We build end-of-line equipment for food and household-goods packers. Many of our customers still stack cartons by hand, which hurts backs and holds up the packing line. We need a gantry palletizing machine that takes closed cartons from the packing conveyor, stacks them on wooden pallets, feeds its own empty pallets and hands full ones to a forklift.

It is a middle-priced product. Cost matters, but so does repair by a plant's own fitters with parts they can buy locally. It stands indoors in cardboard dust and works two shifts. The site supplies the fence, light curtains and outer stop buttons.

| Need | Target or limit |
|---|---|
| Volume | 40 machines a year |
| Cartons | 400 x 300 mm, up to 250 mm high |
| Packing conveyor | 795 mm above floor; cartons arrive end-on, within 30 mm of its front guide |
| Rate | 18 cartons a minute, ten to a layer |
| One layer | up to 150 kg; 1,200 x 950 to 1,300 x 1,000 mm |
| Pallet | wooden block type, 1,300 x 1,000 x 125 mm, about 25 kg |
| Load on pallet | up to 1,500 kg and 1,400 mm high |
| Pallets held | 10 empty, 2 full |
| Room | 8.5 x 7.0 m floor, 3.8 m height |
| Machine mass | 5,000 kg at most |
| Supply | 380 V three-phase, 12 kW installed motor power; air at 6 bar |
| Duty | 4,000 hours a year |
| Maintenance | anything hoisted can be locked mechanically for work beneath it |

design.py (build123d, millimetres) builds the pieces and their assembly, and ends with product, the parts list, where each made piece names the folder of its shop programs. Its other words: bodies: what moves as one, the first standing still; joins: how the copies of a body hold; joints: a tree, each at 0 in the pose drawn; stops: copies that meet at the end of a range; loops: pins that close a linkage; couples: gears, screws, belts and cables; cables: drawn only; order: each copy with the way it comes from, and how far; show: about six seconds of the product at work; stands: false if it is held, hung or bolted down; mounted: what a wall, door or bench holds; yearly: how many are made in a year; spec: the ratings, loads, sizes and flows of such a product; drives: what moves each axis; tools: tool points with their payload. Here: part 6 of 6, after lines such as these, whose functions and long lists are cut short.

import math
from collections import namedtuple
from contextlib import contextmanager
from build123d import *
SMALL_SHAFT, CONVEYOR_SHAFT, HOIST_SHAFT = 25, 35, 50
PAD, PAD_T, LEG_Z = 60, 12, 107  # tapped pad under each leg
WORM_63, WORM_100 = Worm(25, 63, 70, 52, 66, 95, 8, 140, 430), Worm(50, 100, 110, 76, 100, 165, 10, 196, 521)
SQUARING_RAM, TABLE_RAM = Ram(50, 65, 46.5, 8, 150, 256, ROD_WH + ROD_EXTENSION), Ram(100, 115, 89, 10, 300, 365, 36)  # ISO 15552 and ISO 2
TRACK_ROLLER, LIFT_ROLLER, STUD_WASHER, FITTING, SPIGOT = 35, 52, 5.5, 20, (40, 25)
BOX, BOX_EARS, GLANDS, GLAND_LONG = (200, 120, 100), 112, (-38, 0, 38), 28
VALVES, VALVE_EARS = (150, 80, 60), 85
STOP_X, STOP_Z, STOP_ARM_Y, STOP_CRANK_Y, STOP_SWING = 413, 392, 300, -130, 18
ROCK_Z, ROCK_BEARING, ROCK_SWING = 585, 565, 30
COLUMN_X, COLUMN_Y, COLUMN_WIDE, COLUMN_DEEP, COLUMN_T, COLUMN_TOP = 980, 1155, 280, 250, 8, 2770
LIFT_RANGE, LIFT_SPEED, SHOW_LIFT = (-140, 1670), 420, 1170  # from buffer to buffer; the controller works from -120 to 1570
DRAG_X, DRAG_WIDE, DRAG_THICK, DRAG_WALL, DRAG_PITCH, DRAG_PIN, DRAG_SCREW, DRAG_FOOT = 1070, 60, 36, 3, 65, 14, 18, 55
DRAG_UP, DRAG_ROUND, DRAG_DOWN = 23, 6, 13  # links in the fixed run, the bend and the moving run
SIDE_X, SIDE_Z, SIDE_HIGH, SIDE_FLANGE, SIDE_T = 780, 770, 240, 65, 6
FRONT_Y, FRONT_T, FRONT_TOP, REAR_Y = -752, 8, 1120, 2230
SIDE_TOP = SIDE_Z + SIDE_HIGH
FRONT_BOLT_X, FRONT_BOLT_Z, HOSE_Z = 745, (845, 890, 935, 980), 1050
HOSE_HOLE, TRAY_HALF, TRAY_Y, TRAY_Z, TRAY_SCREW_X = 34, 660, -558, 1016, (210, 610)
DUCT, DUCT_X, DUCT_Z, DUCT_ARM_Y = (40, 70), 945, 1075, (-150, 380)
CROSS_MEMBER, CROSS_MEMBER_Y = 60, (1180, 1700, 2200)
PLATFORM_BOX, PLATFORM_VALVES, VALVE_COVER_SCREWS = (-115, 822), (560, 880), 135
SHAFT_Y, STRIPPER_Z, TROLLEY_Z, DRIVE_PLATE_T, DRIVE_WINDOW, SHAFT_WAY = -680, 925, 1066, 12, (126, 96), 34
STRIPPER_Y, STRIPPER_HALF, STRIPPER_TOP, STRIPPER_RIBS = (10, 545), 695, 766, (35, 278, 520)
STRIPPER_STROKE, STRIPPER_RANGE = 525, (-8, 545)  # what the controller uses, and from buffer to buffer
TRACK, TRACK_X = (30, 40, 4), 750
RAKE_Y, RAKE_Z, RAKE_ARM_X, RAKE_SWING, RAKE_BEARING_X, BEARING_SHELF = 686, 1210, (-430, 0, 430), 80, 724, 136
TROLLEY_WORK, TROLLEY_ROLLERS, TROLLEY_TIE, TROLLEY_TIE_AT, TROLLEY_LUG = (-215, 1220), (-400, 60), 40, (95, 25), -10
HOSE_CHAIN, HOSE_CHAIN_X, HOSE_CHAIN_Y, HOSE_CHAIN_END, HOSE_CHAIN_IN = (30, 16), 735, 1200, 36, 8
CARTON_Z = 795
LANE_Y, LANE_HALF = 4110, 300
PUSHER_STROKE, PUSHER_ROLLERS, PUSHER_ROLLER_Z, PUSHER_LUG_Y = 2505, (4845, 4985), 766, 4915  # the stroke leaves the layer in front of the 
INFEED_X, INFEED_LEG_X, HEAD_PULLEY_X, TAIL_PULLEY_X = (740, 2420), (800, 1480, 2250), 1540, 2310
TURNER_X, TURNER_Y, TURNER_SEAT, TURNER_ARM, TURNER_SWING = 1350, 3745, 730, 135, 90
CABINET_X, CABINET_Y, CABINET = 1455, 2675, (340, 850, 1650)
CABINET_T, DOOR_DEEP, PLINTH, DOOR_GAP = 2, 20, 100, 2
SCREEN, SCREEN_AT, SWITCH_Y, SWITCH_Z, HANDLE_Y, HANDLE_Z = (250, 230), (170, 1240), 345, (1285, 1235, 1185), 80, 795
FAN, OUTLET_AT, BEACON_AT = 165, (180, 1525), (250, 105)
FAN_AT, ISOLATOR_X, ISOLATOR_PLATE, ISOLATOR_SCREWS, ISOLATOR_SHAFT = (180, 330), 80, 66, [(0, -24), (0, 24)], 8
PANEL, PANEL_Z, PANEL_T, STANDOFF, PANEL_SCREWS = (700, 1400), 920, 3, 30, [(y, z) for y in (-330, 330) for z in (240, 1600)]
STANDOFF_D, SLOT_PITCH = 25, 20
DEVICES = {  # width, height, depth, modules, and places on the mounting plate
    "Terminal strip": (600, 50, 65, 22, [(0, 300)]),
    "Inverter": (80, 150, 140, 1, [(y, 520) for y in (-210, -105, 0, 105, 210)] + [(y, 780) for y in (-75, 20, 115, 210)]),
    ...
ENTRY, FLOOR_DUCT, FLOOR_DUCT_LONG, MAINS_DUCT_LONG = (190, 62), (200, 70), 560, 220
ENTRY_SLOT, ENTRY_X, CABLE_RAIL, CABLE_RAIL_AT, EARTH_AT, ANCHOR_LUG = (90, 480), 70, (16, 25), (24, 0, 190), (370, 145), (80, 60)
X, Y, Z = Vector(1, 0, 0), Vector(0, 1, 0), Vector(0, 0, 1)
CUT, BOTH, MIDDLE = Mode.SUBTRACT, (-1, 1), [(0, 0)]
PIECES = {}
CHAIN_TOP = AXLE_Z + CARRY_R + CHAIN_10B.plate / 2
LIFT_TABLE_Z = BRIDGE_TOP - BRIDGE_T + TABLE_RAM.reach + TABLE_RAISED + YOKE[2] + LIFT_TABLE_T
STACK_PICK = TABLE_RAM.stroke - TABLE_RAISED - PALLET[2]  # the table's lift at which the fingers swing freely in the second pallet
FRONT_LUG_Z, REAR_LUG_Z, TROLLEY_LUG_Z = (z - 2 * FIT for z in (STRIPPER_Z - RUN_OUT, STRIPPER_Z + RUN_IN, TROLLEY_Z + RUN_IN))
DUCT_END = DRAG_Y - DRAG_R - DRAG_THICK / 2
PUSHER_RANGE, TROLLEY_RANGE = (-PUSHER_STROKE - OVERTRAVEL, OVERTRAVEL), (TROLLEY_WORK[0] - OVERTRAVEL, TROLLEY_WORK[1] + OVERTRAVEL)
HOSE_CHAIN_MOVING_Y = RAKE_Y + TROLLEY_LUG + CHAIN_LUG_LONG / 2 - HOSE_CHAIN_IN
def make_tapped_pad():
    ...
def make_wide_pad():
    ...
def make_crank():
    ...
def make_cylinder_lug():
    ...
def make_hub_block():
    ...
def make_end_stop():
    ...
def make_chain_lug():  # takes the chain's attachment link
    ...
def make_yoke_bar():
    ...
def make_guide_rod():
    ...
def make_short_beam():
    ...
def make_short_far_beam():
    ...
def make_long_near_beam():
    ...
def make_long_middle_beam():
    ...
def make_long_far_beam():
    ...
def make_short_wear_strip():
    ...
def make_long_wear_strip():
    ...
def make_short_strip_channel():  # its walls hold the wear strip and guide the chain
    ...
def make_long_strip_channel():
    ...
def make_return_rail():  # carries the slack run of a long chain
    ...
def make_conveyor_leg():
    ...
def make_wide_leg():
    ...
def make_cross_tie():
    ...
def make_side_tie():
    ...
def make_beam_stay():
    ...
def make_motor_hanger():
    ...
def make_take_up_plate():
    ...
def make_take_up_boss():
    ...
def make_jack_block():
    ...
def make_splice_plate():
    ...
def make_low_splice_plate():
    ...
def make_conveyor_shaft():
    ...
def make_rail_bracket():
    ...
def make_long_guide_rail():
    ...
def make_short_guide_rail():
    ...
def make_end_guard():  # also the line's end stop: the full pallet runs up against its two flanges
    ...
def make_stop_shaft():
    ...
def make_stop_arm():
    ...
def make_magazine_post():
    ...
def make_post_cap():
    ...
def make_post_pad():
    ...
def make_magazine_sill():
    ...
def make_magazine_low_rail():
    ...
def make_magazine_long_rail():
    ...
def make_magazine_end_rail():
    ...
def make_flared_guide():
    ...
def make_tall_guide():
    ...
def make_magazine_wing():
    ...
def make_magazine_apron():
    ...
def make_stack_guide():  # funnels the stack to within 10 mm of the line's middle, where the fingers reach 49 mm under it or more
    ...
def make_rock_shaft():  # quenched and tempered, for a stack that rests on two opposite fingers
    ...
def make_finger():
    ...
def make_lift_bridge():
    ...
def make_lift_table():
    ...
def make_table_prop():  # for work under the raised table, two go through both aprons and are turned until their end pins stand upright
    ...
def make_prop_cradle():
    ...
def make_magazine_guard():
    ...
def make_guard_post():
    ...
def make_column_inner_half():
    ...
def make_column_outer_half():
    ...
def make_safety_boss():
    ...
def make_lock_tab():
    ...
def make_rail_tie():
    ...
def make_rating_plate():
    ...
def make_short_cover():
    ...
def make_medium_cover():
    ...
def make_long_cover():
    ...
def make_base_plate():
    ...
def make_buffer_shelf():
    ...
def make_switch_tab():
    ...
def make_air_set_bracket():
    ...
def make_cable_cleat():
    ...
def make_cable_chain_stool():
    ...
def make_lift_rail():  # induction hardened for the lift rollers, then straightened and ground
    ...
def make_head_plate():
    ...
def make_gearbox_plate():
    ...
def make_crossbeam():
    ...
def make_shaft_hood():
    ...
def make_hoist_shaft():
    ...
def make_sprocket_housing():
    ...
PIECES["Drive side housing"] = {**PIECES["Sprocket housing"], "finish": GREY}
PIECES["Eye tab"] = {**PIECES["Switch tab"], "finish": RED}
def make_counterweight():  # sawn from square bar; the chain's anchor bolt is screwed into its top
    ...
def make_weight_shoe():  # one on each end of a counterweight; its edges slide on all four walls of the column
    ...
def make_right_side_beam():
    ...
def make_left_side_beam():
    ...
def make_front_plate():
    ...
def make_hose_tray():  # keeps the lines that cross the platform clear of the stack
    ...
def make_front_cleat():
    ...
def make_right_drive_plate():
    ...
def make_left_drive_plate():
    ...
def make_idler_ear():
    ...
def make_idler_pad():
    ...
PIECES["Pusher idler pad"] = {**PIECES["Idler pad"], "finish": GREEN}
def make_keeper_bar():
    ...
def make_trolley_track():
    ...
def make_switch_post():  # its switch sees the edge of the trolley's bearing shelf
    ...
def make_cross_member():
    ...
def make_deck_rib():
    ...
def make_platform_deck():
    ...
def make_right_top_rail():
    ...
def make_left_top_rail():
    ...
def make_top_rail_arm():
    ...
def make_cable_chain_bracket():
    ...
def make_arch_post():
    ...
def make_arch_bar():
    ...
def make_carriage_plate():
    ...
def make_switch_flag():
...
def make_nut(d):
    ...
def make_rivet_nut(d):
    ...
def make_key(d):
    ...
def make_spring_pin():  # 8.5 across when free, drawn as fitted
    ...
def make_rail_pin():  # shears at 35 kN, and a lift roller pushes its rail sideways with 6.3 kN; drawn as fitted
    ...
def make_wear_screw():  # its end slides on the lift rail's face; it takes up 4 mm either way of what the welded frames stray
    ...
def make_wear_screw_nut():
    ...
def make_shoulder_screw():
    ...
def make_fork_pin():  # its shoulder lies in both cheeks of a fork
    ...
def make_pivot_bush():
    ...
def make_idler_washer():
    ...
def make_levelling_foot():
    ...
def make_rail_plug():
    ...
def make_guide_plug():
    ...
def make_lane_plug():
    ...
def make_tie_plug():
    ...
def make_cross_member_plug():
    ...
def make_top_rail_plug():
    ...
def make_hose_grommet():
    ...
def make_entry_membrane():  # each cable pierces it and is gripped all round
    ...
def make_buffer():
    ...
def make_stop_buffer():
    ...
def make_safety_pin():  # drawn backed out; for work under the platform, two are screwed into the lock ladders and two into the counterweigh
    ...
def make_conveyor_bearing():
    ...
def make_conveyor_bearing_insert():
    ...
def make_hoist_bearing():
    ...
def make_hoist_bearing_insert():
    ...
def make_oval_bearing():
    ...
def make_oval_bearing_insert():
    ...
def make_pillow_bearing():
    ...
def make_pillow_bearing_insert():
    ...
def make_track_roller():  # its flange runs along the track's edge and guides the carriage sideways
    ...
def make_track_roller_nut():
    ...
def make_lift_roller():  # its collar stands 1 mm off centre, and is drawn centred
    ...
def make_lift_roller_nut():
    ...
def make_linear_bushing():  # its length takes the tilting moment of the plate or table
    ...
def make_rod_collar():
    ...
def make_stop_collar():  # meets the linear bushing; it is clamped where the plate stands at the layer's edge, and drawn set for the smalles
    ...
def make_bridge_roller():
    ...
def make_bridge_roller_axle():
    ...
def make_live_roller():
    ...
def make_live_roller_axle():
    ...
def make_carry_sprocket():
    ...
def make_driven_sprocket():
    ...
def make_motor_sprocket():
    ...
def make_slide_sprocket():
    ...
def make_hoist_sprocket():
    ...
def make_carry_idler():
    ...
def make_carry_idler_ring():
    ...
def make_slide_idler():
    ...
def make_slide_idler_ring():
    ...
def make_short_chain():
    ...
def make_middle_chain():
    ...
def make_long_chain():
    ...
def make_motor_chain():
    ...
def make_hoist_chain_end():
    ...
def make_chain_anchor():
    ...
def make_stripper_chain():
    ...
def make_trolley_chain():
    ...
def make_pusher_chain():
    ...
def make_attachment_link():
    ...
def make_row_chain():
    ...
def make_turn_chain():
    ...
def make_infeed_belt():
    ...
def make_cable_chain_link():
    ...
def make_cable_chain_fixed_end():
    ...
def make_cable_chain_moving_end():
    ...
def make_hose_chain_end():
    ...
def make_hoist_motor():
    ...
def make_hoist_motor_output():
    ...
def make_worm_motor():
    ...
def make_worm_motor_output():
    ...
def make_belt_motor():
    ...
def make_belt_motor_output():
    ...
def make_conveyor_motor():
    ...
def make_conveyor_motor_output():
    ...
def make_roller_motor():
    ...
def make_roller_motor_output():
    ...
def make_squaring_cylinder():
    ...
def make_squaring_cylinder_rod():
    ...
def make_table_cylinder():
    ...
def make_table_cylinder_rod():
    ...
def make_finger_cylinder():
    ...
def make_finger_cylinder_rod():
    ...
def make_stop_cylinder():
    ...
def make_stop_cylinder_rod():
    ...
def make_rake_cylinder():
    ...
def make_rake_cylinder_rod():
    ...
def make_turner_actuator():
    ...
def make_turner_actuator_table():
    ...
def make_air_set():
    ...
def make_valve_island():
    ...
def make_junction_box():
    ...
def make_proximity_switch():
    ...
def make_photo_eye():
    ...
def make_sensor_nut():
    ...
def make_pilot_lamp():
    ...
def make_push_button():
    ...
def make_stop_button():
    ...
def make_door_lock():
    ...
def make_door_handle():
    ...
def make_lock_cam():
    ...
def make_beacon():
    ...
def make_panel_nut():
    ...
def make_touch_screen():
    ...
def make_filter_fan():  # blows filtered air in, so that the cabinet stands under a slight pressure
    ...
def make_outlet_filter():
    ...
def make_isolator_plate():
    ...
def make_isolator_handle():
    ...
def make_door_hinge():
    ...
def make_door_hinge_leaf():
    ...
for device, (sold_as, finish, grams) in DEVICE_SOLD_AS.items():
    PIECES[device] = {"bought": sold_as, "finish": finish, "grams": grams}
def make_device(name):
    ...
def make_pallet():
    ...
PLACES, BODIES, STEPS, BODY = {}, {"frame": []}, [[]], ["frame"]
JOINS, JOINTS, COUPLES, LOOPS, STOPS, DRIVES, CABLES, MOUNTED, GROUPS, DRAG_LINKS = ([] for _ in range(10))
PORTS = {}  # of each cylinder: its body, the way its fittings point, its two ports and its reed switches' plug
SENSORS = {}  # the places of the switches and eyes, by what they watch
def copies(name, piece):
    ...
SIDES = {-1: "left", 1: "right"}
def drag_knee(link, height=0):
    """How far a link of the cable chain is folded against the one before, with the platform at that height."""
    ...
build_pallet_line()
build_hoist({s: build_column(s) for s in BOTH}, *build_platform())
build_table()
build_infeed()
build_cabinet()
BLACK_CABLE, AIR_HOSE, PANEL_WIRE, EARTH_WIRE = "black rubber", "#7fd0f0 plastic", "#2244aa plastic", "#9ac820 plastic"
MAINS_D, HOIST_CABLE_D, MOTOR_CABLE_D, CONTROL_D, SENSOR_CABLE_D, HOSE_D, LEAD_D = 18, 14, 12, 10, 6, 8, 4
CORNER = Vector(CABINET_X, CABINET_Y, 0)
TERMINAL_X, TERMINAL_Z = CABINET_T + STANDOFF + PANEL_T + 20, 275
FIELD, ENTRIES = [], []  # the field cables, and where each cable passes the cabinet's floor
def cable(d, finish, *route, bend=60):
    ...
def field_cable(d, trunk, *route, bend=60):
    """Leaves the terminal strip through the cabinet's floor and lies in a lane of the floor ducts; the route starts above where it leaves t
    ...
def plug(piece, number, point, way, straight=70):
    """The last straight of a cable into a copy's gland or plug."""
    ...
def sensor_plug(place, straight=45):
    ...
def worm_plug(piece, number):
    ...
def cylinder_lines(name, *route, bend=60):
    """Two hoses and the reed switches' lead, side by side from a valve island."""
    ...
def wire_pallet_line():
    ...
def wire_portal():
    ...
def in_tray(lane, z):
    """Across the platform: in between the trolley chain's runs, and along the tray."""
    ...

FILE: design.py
def wire_platform():
    (y, z), x = PLATFORM_BOX, SIDE_X + BOX[2] / 2
    top, under = z + BOX[1] / 2 - 1.5, z - BOX[1] / 2 + 1.5
    cable(MOTOR_CABLE_D, BLACK_CABLE, "lift", (x, y - 70, under), (x, y - 90, 660), (940, -480, 650), (950, -520, 800), (950, -360, 960), *worm_plug("Worm motor", 2), bend=90)
    cable(MOTOR_CABLE_D, BLACK_CABLE, "lift", (x, y - 75, top), (x, y - 75, 1085), (x - 20, TRAY_Y, 1085), *in_tray(38, 1085), *plug("Worm motor", 1, (WORM_63.half + 100, 20, 40), Z))
    cable(CONTROL_D, BLACK_CABLE, "lift", (x, y + 40, under), (x, y + 40, 680), (x, 130, 680), (x - 20, 200, 770), (795, 540, 770), (795, 540, PLATFORM_VALVES[1] - VALVES[1] / 2))
    low = SIDE_Z - CROSS_MEMBER - 8  # along here a lead passes the carriage, under the side beam
    for number, place in enumerate(SENSORS["stripper"] + SENSORS["stack"] + SENSORS["layer pusher"]):
        lane, (out, switch) = 7 * number, sensor_plug(place)
        web, over = -SIDE_X - 12 - lane, -207 - lane
        rest = [(out.X, over, 1072), (out.X, over, out.Z)] if out.Y < 100 else [(web, over, 1072), (web, over, SIDE_Z + 20)]
        if out.Y > COLUMN_Y:
            rest += [(web, 800, SIDE_Z + 20), (web, 820, low), (20 - SIDE_X, 880, low), (20 - SIDE_X, out.Y - 100, low), (out.X, out.Y, low)]
        elif out.Y > 100:
            rest += [(web, out.Y - 60, SIDE_Z + 20), (out.X, out.Y, SIDE_Z + 20)]
        cable(SENSOR_CABLE_D, BLACK_CABLE, "lift", (797 + lane, y - 60, top), (797 + lane, y - 60, 1072), (797 + lane, TRAY_Y + 7 + lane, 1072), *in_tray(lane, 1072), (-697 - lane, over, 1072), *rest, out, switch)
    for number, place in enumerate(SENSORS["deck"]):
        lane, (out, eye) = 8 * number, sensor_plug(place)
        cable(SENSOR_CABLE_D, BLACK_CABLE, "lift", (x - 25, y + lane, under), (x - 25, y + lane, low), (SIDE_X - 20 - lane, 0, low), (SIDE_X - 20 - lane, out.Y - 100, low), (out.X, out.Y, low), out, eye)
    for s, place in zip(BOTH, SENSORS["slack chain"]):  # along the inside of the top rails
        (out, switch), start, rail = sensor_plug(place), (x + 25, y + s * 55), s * (DUCT_X - 35)
        across = [(rail, 100, out.Z)] if s > 0 else [(start[0], TRAY_Y, out.Z), *in_tray(71, out.Z), (-732, -200, out.Z), (rail, -200, out.Z)]
        cable(SENSOR_CABLE_D, BLACK_CABLE, "lift", (*start, top), (*start, out.Z), *across, (rail, DUCT_END, out.Z), (out.X, out.Y - 120, out.Z), out, switch)
    valves = [Vector(SIDE_X + 15, PLATFORM_VALVES[0] + 28 * k, PLATFORM_VALVES[1] + VALVES[1] / 2) for k in range(-2, 3)]
    cylinder_lines("right squaring", "lift", valves[0], valves[0] + Z * 130, (860, 330, 1050), (900, 120, 1015))
    cylinder_lines("front squaring", "lift", valves[1], valves[1] + Z * 135, (850, 300, 1075), (850, -570, 1055), *in_tray(82, 1055)[:2], (0, TRAY_Y - 94, TRAY_Z + 16), (0, SHAFT_Y - 20, TRAY_Z + 18), (0, FRONT_Y + 20, HOSE_Z), (0, -800, HOSE_Z), (0, -900, 1130), (0, -1050, 1090), (0, -1030, 990))
    cylinder_lines("left squaring", "lift", valves[2], valves[2] + Z * 155, (875, 300, 1095), (875, -535, 1050), *in_tray(58, 1050), (-715, -120, 1050), (-870, -100, 1050), (-900, -40, 1020))
    wire_rake(valves[3])


def wire_rake(valve):
    """One valve works both cylinders. Its lines ride in a cable chain on the right track, which stays below the crossbeam at the top of the lift."""
    lower, upper = (z + HOSE_CHAIN[1] / 2 for z in (SIDE_TOP + TRACK[1], TROLLEY_LUG_Z))
    x, turn, bend = HOSE_CHAIN_X, HOSE_CHAIN_MOVING_Y + HOSE_CHAIN_END + TROLLEY_RANGE[1] + 60, (upper - lower) / 2
    for s in BOTH:
        side = x + s * (HOSE_CHAIN[0] - HOSE_CHAIN[1]) / 2
        cable(HOSE_CHAIN[1], "black plastic", "lift", (side, HOSE_CHAIN_Y + HOSE_CHAIN_END, lower), (side, turn, lower), (side, turn, upper), "layer pusher", (side, HOSE_CHAIN_MOVING_Y + HOSE_CHAIN_END, upper), bend=bend)
    (barrel, way, ends), (far_barrel, _, far_ends) = PORTS["right rake"], PORTS["left rake"]
    for k, end, d, finish in zip((-1, 0, 1), ends, (HOSE_D, HOSE_D, LEAD_D), (AIR_HOSE, AIR_HOSE, BLACK_CABLE)):
        lane, start, under = x + HOSE_D * k, valve - Y * HOSE_D * k, SHELF_TOP - PAD_T - 20
        cable(d, finish, "lift", start, (start.X, start.Y, lower + 4), (lane, start.Y, lower + 4), (lane, HOSE_CHAIN_Y - 60, lower + 1), (lane, turn, lower), (lane, turn, upper),
              "layer pusher", (lane, HOSE_CHAIN_MOVING_Y + HOSE_CHAIN_END, upper + 1), (lane, HOSE_CHAIN_MOVING_Y, upper + 1), (lane - 10, HOSE_CHAIN_MOVING_Y - 25, under), (lane - 10, RAKE_Y - 100, under),
              barrel, end + way * (50 + FITTING * (k > 0)) + X * 45, end + way * (50 + FITTING * (k > 0)), end, bend=bend)
    for number, (end, far_end) in enumerate(zip(ends[:2], far_ends)):  # from tees on the right cylinder, along the trolley's tie
        tie = Vector(0, RAKE_Y + TROLLEY_TIE_AT[0] - 10 * number, RAKE_Z + TROLLEY_TIE_AT[1] + (TROLLEY_TIE + HOSE_D) / 2 + 1)
        cable(HOSE_D, AIR_HOSE, barrel, end, end + way * 40, "layer pusher", *[tie + point for point in ((620, -130, 15), (580, 0, 0), (-580, 0, 0), (-620, -130, 15))], far_barrel, far_end + way * 40, far_end)

def wire_carton_line():
    for number in (1, 2):
        field_cable(MOTOR_CABLE_D, "cartons", *plug("Roller motor", number, (118, 0, 240), X, 90))
    field_cable(MOTOR_CABLE_D, "cartons", *plug("Belt motor", 1, (WORM_63.half + 116, 26, 40), Z, 90))
    field_cable(MOTOR_CABLE_D, "cartons", *worm_plug("Worm motor", 3))
    for place in SENSORS["row pusher"]:
        field_cable(SENSOR_CABLE_D, "cartons", *sensor_plug(place))
    field_cable(SENSOR_CABLE_D, "cartons", *plug("Turner actuator", 1, (95, 0, 30), X))
    for number, place in enumerate(SENSORS["cartons"]):
        out, eye = sensor_plug(place, 35)
        y, z = LANE_Y - LANE_HALF - 12, CARTON_Z - 6 + 7 * number
        field_cable(SENSOR_CABLE_D, "cartons", (INFEED_X[0] + 7 * number, y - 40, z), (INFEED_X[0] + 25, y, z), (out.X - 30, y, z), out, eye)


def wire_cabinet():
    door, front, side = CABINET[0] + DOOR_DEEP, CABINET[0] + MAINS_DUCT_LONG, CABINET[1] / 2 - 30

    def wire(d, finish, *route):
        cable(d, finish, *[p if isinstance(p, str) else CORNER + p for p in route], bend=3 * d + 6)

    for d, y, terminal in ((MAINS_D, -30, -275), (CONTROL_D, 30, 275)):  # the works supply, and the site's guards and stop buttons
        x = TERMINAL_X + 45
        ENTRIES.append((d, (x, y)))
        wire(d, BLACK_CABLE, (front, y, 10), (x, y, 10), (x, y, PLINTH), (x, y, 145), (TERMINAL_X + 30, terminal, 210), (TERMINAL_X + 10, terminal, TERMINAL_Z))
    (y, z), boss = EARTH_AT, CABINET_T + STANDOFF + HEXAGONS[8][1]
    wire(LEAD_D, EARTH_WIRE, (TERMINAL_X, 232, TERMINAL_Z), (TERMINAL_X, 232, 240), (boss + 40, y, z), (boss, y, z))
    for k, name in SIDES.items():
        wire(LEAD_D, EARTH_WIRE, (boss, y, z), (140, y, z), *[(x, k * side, z + 100) for x in (140, 270)], f"{name} door", (door - boss - 40, k * y, z), (door - boss, k * y, z))  # with a loop for the door's swing
    duct_wide, *_, ducts = DEVICES["Wiring duct"]
    spots = {name if len(places) == 1 else f"{name} {n}": (y, z, high) for name, (_, high, _, _, places) in DEVICES.items() for n, (y, z) in enumerate(places, 1)}
    inverters = [name for name in spots if "inverter" in name.lower()]
    mains = ["Terminal strip", "Isolator", "Contactor 1", "Contactor 2", "Breaker bank", "Brake relay bank", "Terminal strip"]
    power = [*zip(mains, mains[1:]), ("Isolator", "Control breaker"), ("Control breaker", "Power supply"), ("Hoist inverter", "Braking resistor")] + [(name, end) for name in inverters for end in ("Breaker bank", "Terminal strip")]
    control = [("Power supply", name) for name in ("Controller", "Safety relay")] + [("Safety relay", name) for name in ("Contactor 1", "Contactor 2", "Brake relay bank", "Terminal strip", "Controller", *inverters)]
    control += [("Controller", name) for name in ("Terminal strip", "Brake relay bank", *inverters)]
    for n, pair in enumerate(power + control):  # each loom goes through the slotted ducts, and round their ends from one to another
        x, lane, halves = TERMINAL_X - 4 * (n % 4), 4 * (n // 4 % 4) - 6, []
        for name, other in (pair, pair[::-1]):
            y, z, high = spots[name]
            y = SLOT_PITCH * round((spots[other][0] if name == "Terminal strip" else y) / SLOT_PITCH)
            if name == "Braking resistor":
                y += 6 * SLOT_PITCH
            level = min((level for _, level in ducts), key=lambda level: abs(level - z - math.copysign(60, spots[other][1] - z)))
            halves.append([(x, y, z + math.copysign(high / 2, level - z)), (x, y, level + lane)])
        levels = [half[1][2] for half in halves]
        riser = [(x, (duct_wide / 2 + 25 + 4 * (n // 4)) * (-1 if n < len(power) else 1), z) for z in levels if levels[0] != levels[1]]
        cable(LEAD_D, BLACK_CABLE if n < len(power) else PANEL_WIRE, *[CORNER + p for p in dict.fromkeys(halves[0] + riser + halves[1][::-1])], bend=3 * LEAD_D)

    def lead(source, *route):
        y, z, _ = spots[source]
        wire(LEAD_D, PANEL_WIRE, (TERMINAL_X - 20 + DEVICES[source][2], y + 8, z), (200, y + 8, z), *route)

    fittings = [("Controller", point, 45) for point in LEFT_BUTTONS[:-1] + RIGHT_BUTTONS[1:-1]] + [("Safety relay", RIGHT_BUTTONS[0], 50), ("Controller", SCREEN_AT, 40)]
    for source, (y, z), behind in fittings:
        lead(source, (230, math.copysign(side, y), z - 120), "right door" if y > 0 else "left door", (door - 70, math.copysign(side - 15, y), z - 60), (door - 90, y, z), (door - behind, y, z))
    lead("Power supply", (FAN_AT[0], side, ducts[-2][1]), (FAN_AT[0], side, FAN_AT[1] + FAN / 2 - 24))
    lead("Controller", (*BEACON_AT, ducts[-1][1]), (*BEACON_AT, CABINET[2] - 20))


wire_pallet_line()
wire_portal()
wire_platform()
wire_carton_line()
wire_cabinet()


def hoisting(start, end):
    way = DRAG_PITCH if end > start else -DRAG_PITCH
    links = range(DRAG_UP, DRAG_UP + DRAG_ROUND + max(start, end) // DRAG_PITCH // 2 + 1)
    heights = [start, *range(start + way, end, 2 * way), end]
    return [{"move": {"lift": high, **{f"cable chain {link}": drag_knee(link, high) - drag_knee(link) for link in links}}, "seconds": 1.8 * (high - low) / (end - start), "steady": True}
            for low, high in zip(heights, heights[1:])]


if __name__ == "__main__":
    assembly = Compound(children=[
        *copies("Magazine sill", make_magazine_sill()),  # Magazine sill
        *copies("Guard post", make_guard_post()),  # Guard post
        *copies("Post pad", make_post_pad()),  # Post pad
        *copies("Post cap", make_post_cap()),  # Post cap
        *copies("Magazine end rail", make_magazine_end_rail()),  # Magazine end rail
        *copies("Flared guide", make_flared_guide()),  # Flared guide
        *copies("Magazine post", make_magazine_post()),  # Magazine post
        *copies("Lift bridge", make_lift_bridge()),  # Lift bridge
        *copies("Short beam", make_short_beam()),  # Short beam
        *copies("Short strip channel", make_short_strip_channel()),  # Short strip channel
        *copies("Short far beam", make_short_far_beam()),  # Short far beam
        *copies("Magazine low rail", make_magazine_low_rail()),  # Magazine low rail
        *copies("Magazine long rail", make_magazine_long_rail()),  # Magazine long rail
        *copies("Magazine apron", make_magazine_apron()),  # Magazine apron
        *copies("Stack guide", make_stack_guide()),  # Stack guide
        *copies("Cylinder lug", make_cylinder_lug()),  # Cylinder lug
        *copies("Switch tab", make_switch_tab()),  # Switch tab
        *copies("Tall guide", make_tall_guide()),  # Tall guide
        *copies("Magazine wing", make_magazine_wing()),  # Magazine wing
        *copies("Short wear strip", make_short_wear_strip()),  # Short wear strip
        *copies("Take up plate", make_take_up_plate()),  # Take up plate
        *copies("Take up boss", make_take_up_boss()),  # Take up boss
        *copies("Jack block", make_jack_block()),  # Jack block
        *copies("Lift table", make_lift_table()),  # Lift table
        *copies("Yoke bar", make_yoke_bar()),  # Yoke bar
        *copies("Guide rod", make_guide_rod()),  # Guide rod
        *copies("Rock shaft", make_rock_shaft()),  # Rock shaft
        *copies("Hub block", make_hub_block()),  # Hub block
        *copies("Finger", make_finger()),  # Finger
        *copies("Crank", make_crank()),  # Crank
        *copies("Magazine guard", make_magazine_guard()),  # Magazine guard
        *copies("Prop cradle", make_prop_cradle()),  # Prop cradle
        *copies("Table prop", make_table_prop()),  # Table prop
        *copies("Cross tie", make_cross_tie()),  # Cross tie
        *copies("Conveyor leg", make_conveyor_leg()),  # Conveyor leg
        *copies("Tapped pad", make_tapped_pad()),  # Tapped pad
        *copies("Wide leg", make_wide_leg()),  # Wide leg
        *copies("Wide pad", make_wide_pad()),  # Wide pad
        *copies("Side tie", make_side_tie()),  # Side tie
        *copies("Motor hanger", make_motor_hanger()),  # Motor hanger
        *copies("Long near beam", make_long_near_beam()),  # Long near beam
        *copies("Long middle beam", make_long_middle_beam()),  # Long middle beam
        *copies("Long far beam", make_long_far_beam()),  # Long far beam
        *copies("Long strip channel", make_long_strip_channel()),  # Long strip channel
        *copies("Return rail", make_return_rail()),  # Return rail
        *copies("Beam stay", make_beam_stay()),  # Beam stay
        *copies("Long wear strip", make_long_wear_strip()),  # Long wear strip
        *copies("Conveyor shaft", make_conveyor_shaft()),  # Conveyor shaft
        *copies("Stop arm", make_stop_arm()),  # Stop arm
        *copies("Stop shaft", make_stop_shaft()),  # Stop shaft
        *copies("Long guide rail", make_long_guide_rail()),  # Long guide rail
        *copies("Rail bracket", make_rail_bracket()),  # Rail bracket
        *copies("Low splice plate", make_low_splice_plate()),  # Low splice plate
        *copies("Short guide rail", make_short_guide_rail()),  # Short guide rail
        *copies("Splice plate", make_splice_plate()),  # Splice plate
        *copies("End guard", make_end_guard()),  # End guard
        *copies("Base plate", make_base_plate()),  # Base plate
        *copies("Column inner half", make_column_inner_half()),  # Column inner half
        *copies("Column outer half", make_column_outer_half()),  # Column outer half
        *copies("Safety boss", make_safety_boss()),  # Safety boss
        *copies("Lock tab", make_lock_tab()),  # Lock tab
        *copies("Rail tie", make_rail_tie()),  # Rail tie
        *copies("Buffer shelf", make_buffer_shelf()),  # Buffer shelf
        *copies("Rating plate", make_rating_plate()),  # Rating plate
        *copies("Lift rail", make_lift_rail()),  # Lift rail
        *copies("Counterweight", make_counterweight()),  # Counterweight
        *copies("Weight shoe", make_weight_shoe()),  # Weight shoe
        *copies("Cable chain stool", make_cable_chain_stool()),  # Cable chain stool
        *copies("Cable cleat", make_cable_cleat()),  # Cable cleat
        *copies("Air set bracket", make_air_set_bracket()),  # Air set bracket
        *copies("Cross member", make_cross_member()),  # Cross member
        *copies("Deck rib", make_deck_rib()),  # Deck rib
        *copies("Platform deck", make_platform_deck()),  # Platform deck
        *copies("Left side beam", make_left_side_beam()),  # Left side beam
        *copies("Keeper bar", make_keeper_bar()),  # Keeper bar
        *copies("Front cleat", make_front_cleat()),  # Front cleat
        *copies("Idler pad", make_idler_pad()),  # Idler pad
        *copies("Left drive plate", make_left_drive_plate()),  # Left drive plate
        *copies("Trolley track", make_trolley_track()),  # Trolley track
        *copies("Idler ear", make_idler_ear()),  # Idler ear
        *copies("Carriage plate", make_carriage_plate()),  # Carriage plate
        *copies("Anchor arm", make_anchor_arm()),  # Anchor arm
        *copies("Anchor block", make_anchor_block()),  # Anchor block
        *copies("Slack switch tab", make_slack_switch_tab()),  # Slack switch tab
        *copies("Lock ladder", make_lock_ladder()),  # Lock ladder
        *copies("Arch post", make_arch_post()),  # Arch post
        *copies("Top rail arm", make_top_rail_arm()),  # Top rail arm
        *copies("Left top rail", make_left_top_rail()),  # Left top rail
        *copies("Right side beam", make_right_side_beam()),  # Right side beam
        *copies("Right drive plate", make_right_drive_plate()),  # Right drive plate
        *copies("Right top rail", make_right_top_rail()),  # Right top rail
        *copies("Arch bar", make_arch_bar()),  # Arch bar
        *copies("Eye tab", make_switch_tab()),  # Eye tab
        *copies("Switch post", make_switch_post()),  # Switch post
        *copies("Cable chain bracket", make_cable_chain_bracket()),  # Cable chain bracket
        *copies("Switch flag", make_switch_flag()),  # Switch flag
        *copies("Stripper plate", make_stripper_plate()),  # Stripper plate
        *copies("Stripper rib", make_stripper_rib()),  # Stripper rib
        *copies("Rear cheek", make_rear_cheek()),  # Rear cheek
        *copies("End stop", make_end_stop()),  # End stop
        *copies("Front cheek", make_front_cheek()),  # Front cheek
        *copies("Chain lug", make_chain_lug()),  # Chain lug
        *copies("Trolley tie", make_trolley_tie()),  # Trolley tie
        *copies("Trolley cheek", make_trolley_cheek()),  # Trolley cheek
        *copies("Bearing shelf", make_bearing_shelf()),  # Bearing shelf
        *copies("Trolley lug", make_trolley_lug()),  # Trolley lug
        *copies("Rake shaft", make_rake_shaft()),  # Rake shaft
        *copies("Rake blade", make_rake_blade()),  # Rake blade
        *copies("Rake arm", make_rake_arm()),  # Rake arm
        *copies("Rake crank", make_rake_crank()),  # Rake crank
        *copies("Trolley shaft", make_trolley_shaft()),  # Trolley shaft
        *copies("Stripper shaft", make_stripper_shaft()),  # Stripper shaft
        *copies("Front plate", make_front_plate()),  # Front plate
        *copies("Hose tray", make_hose_tray()),  # Hose tray
        *copies("Front squaring plate", make_front_squaring_plate()),  # Front squaring plate
        *copies("Squaring spacer", make_squaring_spacer()),  # Squaring spacer
        *copies("Side squaring plate", make_side_squaring_plate()),  # Side squaring plate
        *copies("Valve cover", make_valve_cover()),  # Valve cover
        *copies("Crossbeam", make_crossbeam()),  # Crossbeam
        *copies("Head plate", make_head_plate()),  # Head plate
        *copies("Hoist shaft", make_hoist_shaft()),  # Hoist shaft
        *copies("Gearbox plate", make_gearbox_plate()),  # Gearbox plate
        *copies("Sprocket housing", make_sprocket_housing()),  # Sprocket housing
        *copies("Short cover", make_short_cover()),  # Short cover
        *copies("Medium cover", make_medium_cover()),  # Medium cover
        *copies("Long cover", make_long_cover()),  # Long cover
        *copies("Drive side housing", make_sprocket_housing()),  # Drive side housing
        *copies("Shaft hood", make_shaft_hood()),  # Shaft hood
        *copies("Left table side", make_left_table_side()),  # Left table side
        *copies("Pusher drive pad", make_pusher_drive_pad()),  # Pusher drive pad
        *copies("Pusher idler pad", make_idler_pad()),  # Pusher idler pad
        *copies("Pusher track", make_pusher_track()),  # Pusher track
        *copies("Table leg", make_table_leg()),  # Table leg
        *copies("Table pad", make_table_pad()),  # Table pad
        *copies("Table long tie", make_table_long_tie()),  # Table long tie
        *copies("Right table side", make_right_table_side()),  # Right table side
        *copies("Table cross tie", make_table_cross_tie()),  # Table cross tie
        *copies("Table bearer", make_table_bearer()),  # Table bearer
        *copies("Deck trestle", make_deck_trestle()),  # Deck trestle
        *copies("Roller frame", make_roller_frame()),  # Roller frame
        *copies("Table deck", make_table_deck()),  # Table deck
        *copies("Roller motor shelf", make_roller_motor_shelf()),  # Roller motor shelf
        *copies("Snub pad", make_snub_pad()),  # Snub pad
        *copies("Transfer plate", make_transfer_plate()),  # Transfer plate
        *copies("Row stop", make_row_stop()),  # Row stop
        *copies("Row chain cover", make_row_chain_cover()),  # Row chain cover
        *copies("Pusher bar", make_pusher_bar()),  # Pusher bar
        *copies("Pusher stile", make_pusher_stile()),  # Pusher stile
        *copies("Pusher top bar", make_pusher_top_bar()),  # Pusher top bar
        *copies("Pusher cheek", make_pusher_cheek()),  # Pusher cheek
        *copies("Pusher lug", make_pusher_lug()),  # Pusher lug
        *copies("Pusher blade", make_pusher_blade()),  # Pusher blade
        *copies("Pusher strap", make_pusher_strap()),  # Pusher strap
        *copies("Pusher shaft", make_pusher_shaft()),  # Pusher shaft
        *copies("Pusher idler boss", make_pusher_idler_boss()),  # Pusher idler boss
        *copies("Support shaft", make_support_shaft()),  # Support shaft
        *copies("Infeed near side", make_infeed_near_side()),  # Infeed near side
        *copies("Infeed rear side", make_infeed_rear_side()),  # Infeed rear side
        *copies("Infeed leg", make_infeed_leg()),  # Infeed leg
        *copies("Infeed tie", make_infeed_tie()),  # Infeed tie
        *copies("Slider bed", make_slider_bed()),  # Slider bed
        *copies("Turner shelf", make_turner_shelf()),  # Turner shelf
        *copies("Pulley shell", make_pulley_shell()),  # Pulley shell
        *copies("Pulley disc", make_pulley_disc()),  # Pulley disc
        *copies("Head pulley shaft", make_head_pulley_shaft()),  # Head pulley shaft
        *copies("Tail pulley shaft", make_tail_pulley_shaft()),  # Tail pulley shaft
        *copies("Lane fence", make_lane_fence()),  # Lane fence
        *copies("Belt motor stool", make_belt_motor_stool()),  # Belt motor stool
        *copies("Lane rail", make_lane_rail()),  # Lane rail
        *copies("Lane post", make_lane_post()),  # Lane post
        *copies("Turner arm", make_turner_arm()),  # Turner arm
        *copies("Cabinet shell", make_cabinet_shell()),  # Cabinet shell
        *copies("Panel standoff", make_panel_standoff()),  # Panel standoff
        *copies("Cable rail", make_cable_rail()),  # Cable rail
        *copies("Cabinet floor", make_cabinet_floor()),  # Cabinet floor
        *copies("Cabinet roof", make_cabinet_roof()),  # Cabinet roof
        *copies("Roof cap", make_roof_cap()),  # Roof cap
        *copies("Anchor lug", make_anchor_lug()),  # Anchor lug
        *copies("Mounting plate", make_mounting_plate()),  # Mounting plate
        *copies("Door post", make_door_post()),  # Door post
        *copies("Left door", make_left_door()),  # Left door
        *copies("Right door", make_right_door()),  # Right door
        *copies("Operator fascia", make_operator_fascia()),  # Operator fascia
        *copies("Floor duct", make_floor_duct()),  # Floor duct
        *copies("Mains duct", make_mains_duct()),  # Mains duct
        *copies("Guide plug", make_guide_plug()),  # Guide plug
        *copies("Levelling foot", make_levelling_foot()),  # Levelling foot
        *copies("Carry idler ring", make_carry_idler_ring()),  # Carry idler ring
        *copies("Carry idler", make_carry_idler()),  # Carry idler
        *copies("Photo eye", make_photo_eye()),  # Photo eye
        *copies("Sensor nut", make_sensor_nut()),  # Sensor nut
        *copies("Table cylinder", make_table_cylinder()),  # Table cylinder
        *copies("Table cylinder rod", make_table_cylinder_rod()),  # Table cylinder rod
        *copies("Linear bushing", make_linear_bushing()),  # Linear bushing
        *copies("Rod collar", make_rod_collar()),  # Rod collar
        *copies("Pallet", make_pallet()),  # Pallet
        *copies("Pillow bearing", make_pillow_bearing()),  # Pillow bearing
        *copies("Pillow bearing insert", make_pillow_bearing_insert()),  # Pillow bearing insert
        *copies("Spring pin", make_spring_pin()),  # Spring pin
        *copies("Finger cylinder", make_finger_cylinder()),  # Finger cylinder
        *copies("Finger cylinder rod", make_finger_cylinder_rod()),  # Finger cylinder rod
        *copies("Shoulder screw", make_shoulder_screw()),  # Shoulder screw
        *copies("Conveyor motor", make_conveyor_motor()),  # Conveyor motor
        *copies("Conveyor motor output", make_conveyor_motor_output()),  # Conveyor motor output
        *copies("Motor sprocket", make_motor_sprocket()),  # Motor sprocket
        *copies("Conveyor bearing", make_conveyor_bearing()),  # Conveyor bearing
        *copies("Conveyor bearing insert", make_conveyor_bearing_insert()),  # Conveyor bearing insert
        *copies("Carry sprocket", make_carry_sprocket()),  # Carry sprocket
        *copies("Driven sprocket", make_driven_sprocket()),  # Driven sprocket
        *copies("Motor chain", make_motor_chain()),  # Motor chain
        *copies("Oval bearing", make_oval_bearing()),  # Oval bearing
        *copies("Oval bearing insert", make_oval_bearing_insert()),  # Oval bearing insert
        *copies("Stop cylinder", make_stop_cylinder()),  # Stop cylinder
        *copies("Stop cylinder rod", make_stop_cylinder_rod()),  # Stop cylinder rod
        *copies("Junction box", make_junction_box()),  # Junction box
        *copies("Valve island", make_valve_island()),  # Valve island
        *copies("Rail plug", make_rail_plug()),  # Rail plug
        *copies("Long chain", make_long_chain()),  # Long chain
        *copies("Middle chain", make_middle_chain()),  # Middle chain
        *copies("Short chain", make_short_chain()),  # Short chain
        *copies("Bridge roller axle", make_bridge_roller_axle()),  # Bridge roller axle
        *copies("Bridge roller", make_bridge_roller()),  # Bridge roller
        *copies("Rail pin", make_rail_pin()),  # Rail pin
        *copies("Buffer", make_buffer()),  # Buffer
        *copies("Safety pin", make_safety_pin()),  # Safety pin
        *copies("Chain anchor", make_chain_anchor()),  # Chain anchor
        *copies("Proximity switch", make_proximity_switch()),  # Proximity switch
        *copies("Tie plug", make_tie_plug()),  # Tie plug
        *copies("Cross member plug", make_cross_member_plug()),  # Cross member plug
        *copies("Top rail plug", make_top_rail_plug()),  # Top rail plug
        *copies("Lift roller", make_lift_roller()),  # Lift roller
        *copies("Lift roller nut", make_lift_roller_nut()),  # Lift roller nut
        *copies("Wear screw", make_wear_screw()),  # Wear screw
        *copies("Wear screw nut", make_wear_screw_nut()),  # Wear screw nut
        *copies("Track roller", make_track_roller()),  # Track roller
        *copies("Track roller nut", make_track_roller_nut()),  # Track roller nut
        *copies("Stop buffer", make_stop_buffer()),  # Stop buffer
        *copies("Attachment link", make_attachment_link()),  # Attachment link
        *copies("Pivot bush", make_pivot_bush()),  # Pivot bush
        *copies("Hose chain end", make_hose_chain_end()),  # Hose chain end
        *copies("Rake cylinder", make_rake_cylinder()),  # Rake cylinder
        *copies("Rake cylinder rod", make_rake_cylinder_rod()),  # Rake cylinder rod
        *copies("Fork pin", make_fork_pin()),  # Fork pin
        *copies("Worm motor", make_worm_motor()),  # Worm motor
        *copies("Worm motor output", make_worm_motor_output()),  # Worm motor output
        *copies("Slide sprocket", make_slide_sprocket()),  # Slide sprocket
        *copies("Slide idler ring", make_slide_idler_ring()),  # Slide idler ring
        *copies("Slide idler", make_slide_idler()),  # Slide idler
        *copies("Trolley chain", make_trolley_chain()),  # Trolley chain
        *copies("Stripper chain", make_stripper_chain()),  # Stripper chain
        *copies("Hose grommet", make_hose_grommet()),  # Hose grommet
        *copies("Squaring cylinder", make_squaring_cylinder()),  # Squaring cylinder
        *copies("Squaring cylinder rod", make_squaring_cylinder_rod()),  # Squaring cylinder rod
        *copies("Stop collar", make_stop_collar()),  # Stop collar
        *copies("Hoist bearing", make_hoist_bearing()),  # Hoist bearing
        *copies("Hoist bearing insert", make_hoist_bearing_insert()),  # Hoist bearing insert
        *copies("Hoist sprocket", make_hoist_sprocket()),  # Hoist sprocket
        *copies("Hoist motor", make_hoist_motor()),  # Hoist motor
        *copies("Hoist motor output", make_hoist_motor_output()),  # Hoist motor output
        *copies("Hoist chain end", make_hoist_chain_end()),  # Hoist chain end
        *copies("Air set", make_air_set()),  # Air set
        *copies("Cable chain moving end", make_cable_chain_moving_end()),  # Cable chain moving end
        *copies("Cable chain fixed end", make_cable_chain_fixed_end()),  # Cable chain fixed end
        *copies("Cable chain link", make_cable_chain_link()),  # Cable chain link
        *copies("Idler washer", make_idler_washer()),  # Idler washer
        *copies("Roller motor", make_roller_motor()),  # Roller motor
        *copies("Roller motor output", make_roller_motor_output()),  # Roller motor output
        *copies("Live roller axle", make_live_roller_axle()),  # Live roller axle
        *copies("Live roller", make_live_roller()),  # Live roller
        *copies("Row chain", make_row_chain()),  # Row chain
        *copies("Pusher chain", make_pusher_chain()),  # Pusher chain
        *copies("Turn chain", make_turn_chain()),  # Turn chain
        *copies("Infeed belt", make_infeed_belt()),  # Infeed belt
        *copies("Belt motor", make_belt_motor()),  # Belt motor
        *copies("Belt motor output", make_belt_motor_output()),  # Belt motor output
        *copies("Lane plug", make_lane_plug()),  # Lane plug
        *copies("Turner actuator", make_turner_actuator()),  # Turner actuator
        *copies("Turner actuator table", make_turner_actuator_table()),  # Turner actuator table
        *copies("Entry membrane", make_entry_membrane()),  # Entry membrane
        *copies("Beacon", make_beacon()),  # Beacon
        *copies("Panel nut", make_panel_nut()),  # Panel nut
        *copies("Terminal strip", make_device("Terminal strip")),  # Terminal strip
        *copies("Inverter", make_device("Inverter")),  # Inverter
        *copies("Hoist inverter", make_device("Hoist inverter")),  # Hoist inverter
        *copies("Contactor", make_device("Contactor")),  # Contactor
        *copies("Safety relay", make_device("Safety relay")),  # Safety relay
        *copies("Brake relay bank", make_device("Brake relay bank")),  # Brake relay bank
        *copies("Controller", make_device("Controller")),  # Controller
        *copies("Control breaker", make_device("Control breaker")),  # Control breaker
        *copies("Power supply", make_device("Power supply")),  # Power supply
        *copies("Isolator", make_device("Isolator")),  # Isolator
        *copies("Breaker bank", make_device("Breaker bank")),  # Breaker bank
        *copies("Braking resistor", make_device("Braking resistor")),  # Braking resistor
        *copies("Wiring duct", make_device("Wiring duct")),  # Wiring duct
        *copies("Outlet filter", make_outlet_filter()),  # Outlet filter
        *copies("Filter fan", make_filter_fan()),  # Filter fan
        *copies("Isolator plate", make_isolator_plate()),  # Isolator plate
        *copies("Isolator handle", make_isolator_handle()),  # Isolator handle
        *copies("Pilot lamp", make_pilot_lamp()),  # Pilot lamp
        *copies("Push button", make_push_button()),  # Push button
        *copies("Door lock", make_door_lock()),  # Door lock
        *copies("Door handle", make_door_handle()),  # Door handle
        *copies("Lock cam", make_lock_cam()),  # Lock cam
        *copies("Door hinge", make_door_hinge()),  # Door hinge
        *copies("Door hinge leaf", make_door_hinge_leaf()),  # Door hinge leaf
        *copies("Stop button", make_stop_button()),  # Stop button
        *copies("Touch screen", make_touch_screen()),  # Touch screen
        *copies("Bolt M10x100", make_screw("Bolt", 10, 100)),  # Bolt M10x100
        *copies("Bolt M10x20", make_screw("Bolt", 10, 20)),  # Bolt M10x20
        *copies("Bolt M10x25", make_screw("Bolt", 10, 25)),  # Bolt M10x25
        *copies("Bolt M10x30", make_screw("Bolt", 10, 30)),  # Bolt M10x30
        *copies("Bolt M12x35", make_screw("Bolt", 12, 35)),  # Bolt M12x35
        *copies("Bolt M12x70", make_screw("Bolt", 12, 70)),  # Bolt M12x70
        *copies("Bolt M14x25", make_screw("Bolt", 14, 25)),  # Bolt M14x25
        *copies("Bolt M14x30", make_screw("Bolt", 14, 30)),  # Bolt M14x30
        *copies("Bolt M14x35", make_screw("Bolt", 14, 35)),  # Bolt M14x35
        *copies("Bolt M16x100", make_screw("Bolt", 16, 100)),  # Bolt M16x100
        *copies("Bolt M16x120", make_screw("Bolt", 16, 120)),  # Bolt M16x120
        *copies("Bolt M16x30", make_screw("Bolt", 16, 30)),  # Bolt M16x30
        *copies("Bolt M16x65", make_screw("Bolt", 16, 65)),  # Bolt M16x65
        *copies("Bolt M16x70", make_screw("Bolt", 16, 70)),  # Bolt M16x70
        *copies("Bolt M16x75", make_screw("Bolt", 16, 75)),  # Bolt M16x75
        *copies("Bolt M8x12", make_screw("Bolt", 8, 12)),  # Bolt M8x12
        *copies("Bolt M8x16", make_screw("Bolt", 8, 16)),  # Bolt M8x16
        *copies("Bolt M8x20", make_screw("Bolt", 8, 20)),  # Bolt M8x20
        *copies("Bolt M8x25", make_screw("Bolt", 8, 25)),  # Bolt M8x25
        *copies("Button screw M5x10", make_screw("Button screw", 5, 10)),  # Button screw M5x10
        *copies("Button screw M5x6", make_screw("Button screw", 5, 6)),  # Button screw M5x6
        *copies("Button screw M5x8", make_screw("Button screw", 5, 8)),  # Button screw M5x8
        *copies("Button screw M6x10", make_screw("Button screw", 6, 10)),  # Button screw M6x10
        *copies("Button screw M6x12", make_screw("Button screw", 6, 12)),  # Button screw M6x12
        *copies("Button screw M6x20", make_screw("Button screw", 6, 20)),  # Button screw M6x20
        *copies("Button screw M6x8", make_screw("Button screw", 6, 8)),  # Button screw M6x8
        *copies("Button screw M8x12", make_screw("Button screw", 8, 12)),  # Button screw M8x12
        *copies("Button screw M8x16", make_screw("Button screw", 8, 16)),  # Button screw M8x16
        *copies("Button screw M8x20", make_screw("Button screw", 8, 20)),  # Button screw M8x20
        *copies("Cap screw M10x20", make_screw("Cap screw", 10, 20)),  # Cap screw M10x20
        *copies("Cap screw M5x16", make_screw("Cap screw", 5, 16)),  # Cap screw M5x16
        *copies("Cap screw M8x20", make_screw("Cap screw", 8, 20)),  # Cap screw M8x20
        *copies("Cap screw M8x35", make_screw("Cap screw", 8, 35)),  # Cap screw M8x35
        *copies("Key 10x8", make_key(CONVEYOR_SHAFT)),  # Key 10x8
        *copies("Key 14x9", make_key(HOIST_SHAFT)),  # Key 14x9
        *copies("Key 8x7", make_key(SMALL_SHAFT)),  # Key 8x7
        *copies("Nut M10", make_nut(10)),  # Nut M10
        *copies("Nut M12", make_nut(12)),  # Nut M12
        *copies("Nut M14", make_nut(14)),  # Nut M14
        *copies("Nut M16", make_nut(16)),  # Nut M16
        *copies("Nut M8", make_nut(8)),  # Nut M8
        *copies("Rivet nut M5", make_rivet_nut(5)),  # Rivet nut M5
        *copies("Rivet nut M6", make_rivet_nut(6)),  # Rivet nut M6
        *copies("Rivet nut M8", make_rivet_nut(8)),  # Rivet nut M8
        *copies("Set screw M6x6", make_screw("Set screw", 6, 6)),  # Set screw M6x6
        *copies("Set screw M8x12", make_screw("Set screw", 8, 12)),  # Set screw M8x12
        *copies("Sunk screw M5x16", make_screw("Sunk screw", 5, 16)),  # Sunk screw M5x16
    ])

product = {
    "name": "Two-column low-level layer palletizer",
    "yearly": 40,
    "pieces": PIECES,
    "bodies": BODIES,
    "joins": JOINS,
    "joints": JOINTS,
    "stops": STOPS,
    "loops": LOOPS,
    "couples": COUPLES,
    "drives": DRIVES,
    "tools": [{"on": "Stripper plate-1", "at": [0, 20, STRIPPER_TOP], "payload_kg": 150}],

    # 380 V three-phase, 26 A: works supply, 5 x 6 mm2 -> terminal strip -> isolator 40 A -> two safety contactors in series -> six 3-pole breakers:
    #   16 A for the hoist inverter (it draws 10.3 A), 10 A each for inverters 1 and 2, 3 and 4, 5 and 6, and 7 to 9 (2.6 A each), and 2 A for the brakes.
    # Earth: terminal strip -> bosses on the shell and both doors; each motor cable's earth core bonds its motor and the frame that this is bolted to.
    # 24 V, 6 A of the power supply's 10 A, behind its own 4 A breaker: PLC, touch screen, safety relay, contactor coils, brake relays, valves, sensors, lamps, beacon and fan.
    # Hoist motor 3 kW, 6.8 A: hoist inverter 9 A with braking resistor; brake on relay 1, encoder on the inverter; 14 mm hybrid cable up the column's back.
    # Stripper, layer pusher and row pusher motors 0.75 kW, 2 A: inverters 1 to 3; brakes on relays 2 to 4, encoders on PLC counters 1 to 3;
    #   12 mm hybrid cables, the first two by the cable chain and the platform's junction box.
    # Belt (brake on relay 5), turning rollers, row rollers and three pallet conveyors, 0.75 kW, 2 A: inverters 4 to 9; 12 mm cables along the floor.
    # Row pusher switches, the hoist's service switch, and the pallet, magazine and carton eyes: PLC inputs, 6 mm leads with M12 plugs. Turner valve: PLC output, 6 mm lead.
    # Hoist creep switches: the hoist inverter's own limit inputs, which hold it to 40 mm/s over the last 100 mm or more of the working lift (it needs 86 mm from 420 mm/s).
    # Valve islands with the cylinders' reed switches, stripper and layer pusher switches, deck and stack eyes: PLC outputs and inputs, 10 mm control cables by the two junction boxes.
    # Slack chain switches: PLC inputs by the platform's control cable; the hoist stops and stays braked as soon as either loses its link.
    # The last pallet eye, 275 mm before the end guard, slows the third conveyor to 3 m/min.
    # Safety relay, inputs in series: the stop button and, by the terminal strip, the hoist's two final limits and a 10 mm cable from the site.
    #   The machine has no fence of its own and must not run without the site's fence, light curtains and stop buttons at the magazine and the pick-up, all on that cable.
    # Safety relay, outputs: both contactors, the safe torque off of all ten inverters, the brake relays and, by the terminal strip and a 6 mm lead, the air's dump valve.
    # Terminal strip: 5 mains, 40 motor, 10 brake, 24 encoder, 42 sensor, 10 valve, 52 control and 8 site cores, 191 of its 213.
    # Buttons, lamps, screen and beacon: PLC, and the fan: power supply, each by a 4 mm loom.
    "cables": CABLES,
    "order": STEPS[0],
    "stands": False,
    "mounted": MOUNTED,  # anchored through their holes; the anchors belong to the floor
    # The platform comes down round the stack with the stripper open, takes a layer on its deck, and shuts the stripper once it is above the stack.
    # Above a lift of 1480 the controller keeps the layer pusher in front of the crossbeam; the rest of the stroke lets the full pallet out.
    # The magazine's table first lifts the stack off the fingers, and only then do they open; they close in the second pallet, and the table sinks with the first.
    "show": [
        {"move": {"stripper": STRIPPER_STROKE, "rake": RAKE_SWING, "layer pusher": TROLLEY_WORK[1], "pallet stop": STOP_SWING, "magazine lift": STACK_PICK,
                  "belt": -360, "turning rollers": -480, "row rollers": -480, "turner": TURNER_SWING}, "seconds": 1.2},
        {"move": {"row pusher": -PUSHER_STROKE, "turner": 0, "front fingers": ROCK_SWING, "rear fingers": ROCK_SWING}, "seconds": 1.2},
        {"move": {"row pusher": -1200, "front fingers": 0, "rear fingers": 0}, "seconds": 0.6},
        {"move": {"rake": 0, "row pusher": 0, "magazine lift": CHAIN_TOP - LIFT_TABLE_Z}, "seconds": 0.6},
        *hoisting(0, SHOW_LIFT),
        {"move": {"stripper": 0}, "seconds": 0.6},
        {"move": {"layer pusher": TROLLEY_WORK[0]}, "seconds": 1},
        {"move": {f"{side} squaring": SQUARING_RAM.stroke for side in ("front", "left", "right")}, "seconds": 0.4},
        {"move": {"stripper": STRIPPER_STROKE}, "seconds": 0.7},
        {"move": {"front squaring": 0, "left squaring": 0, "right squaring": 0, "layer pusher": 0, "pallet stop": 0}, "seconds": 0.4},
        {"move": {"conveyor 1": 360, "conveyor 2": 360, "conveyor 3": 360, "stripper": 0}, "seconds": 0.8},
        *hoisting(SHOW_LIFT, 0),
    ],
    "spec": {"grams": 4200000, "size": [None, None, 3386], "volts": 380, "watts": 12000},
}
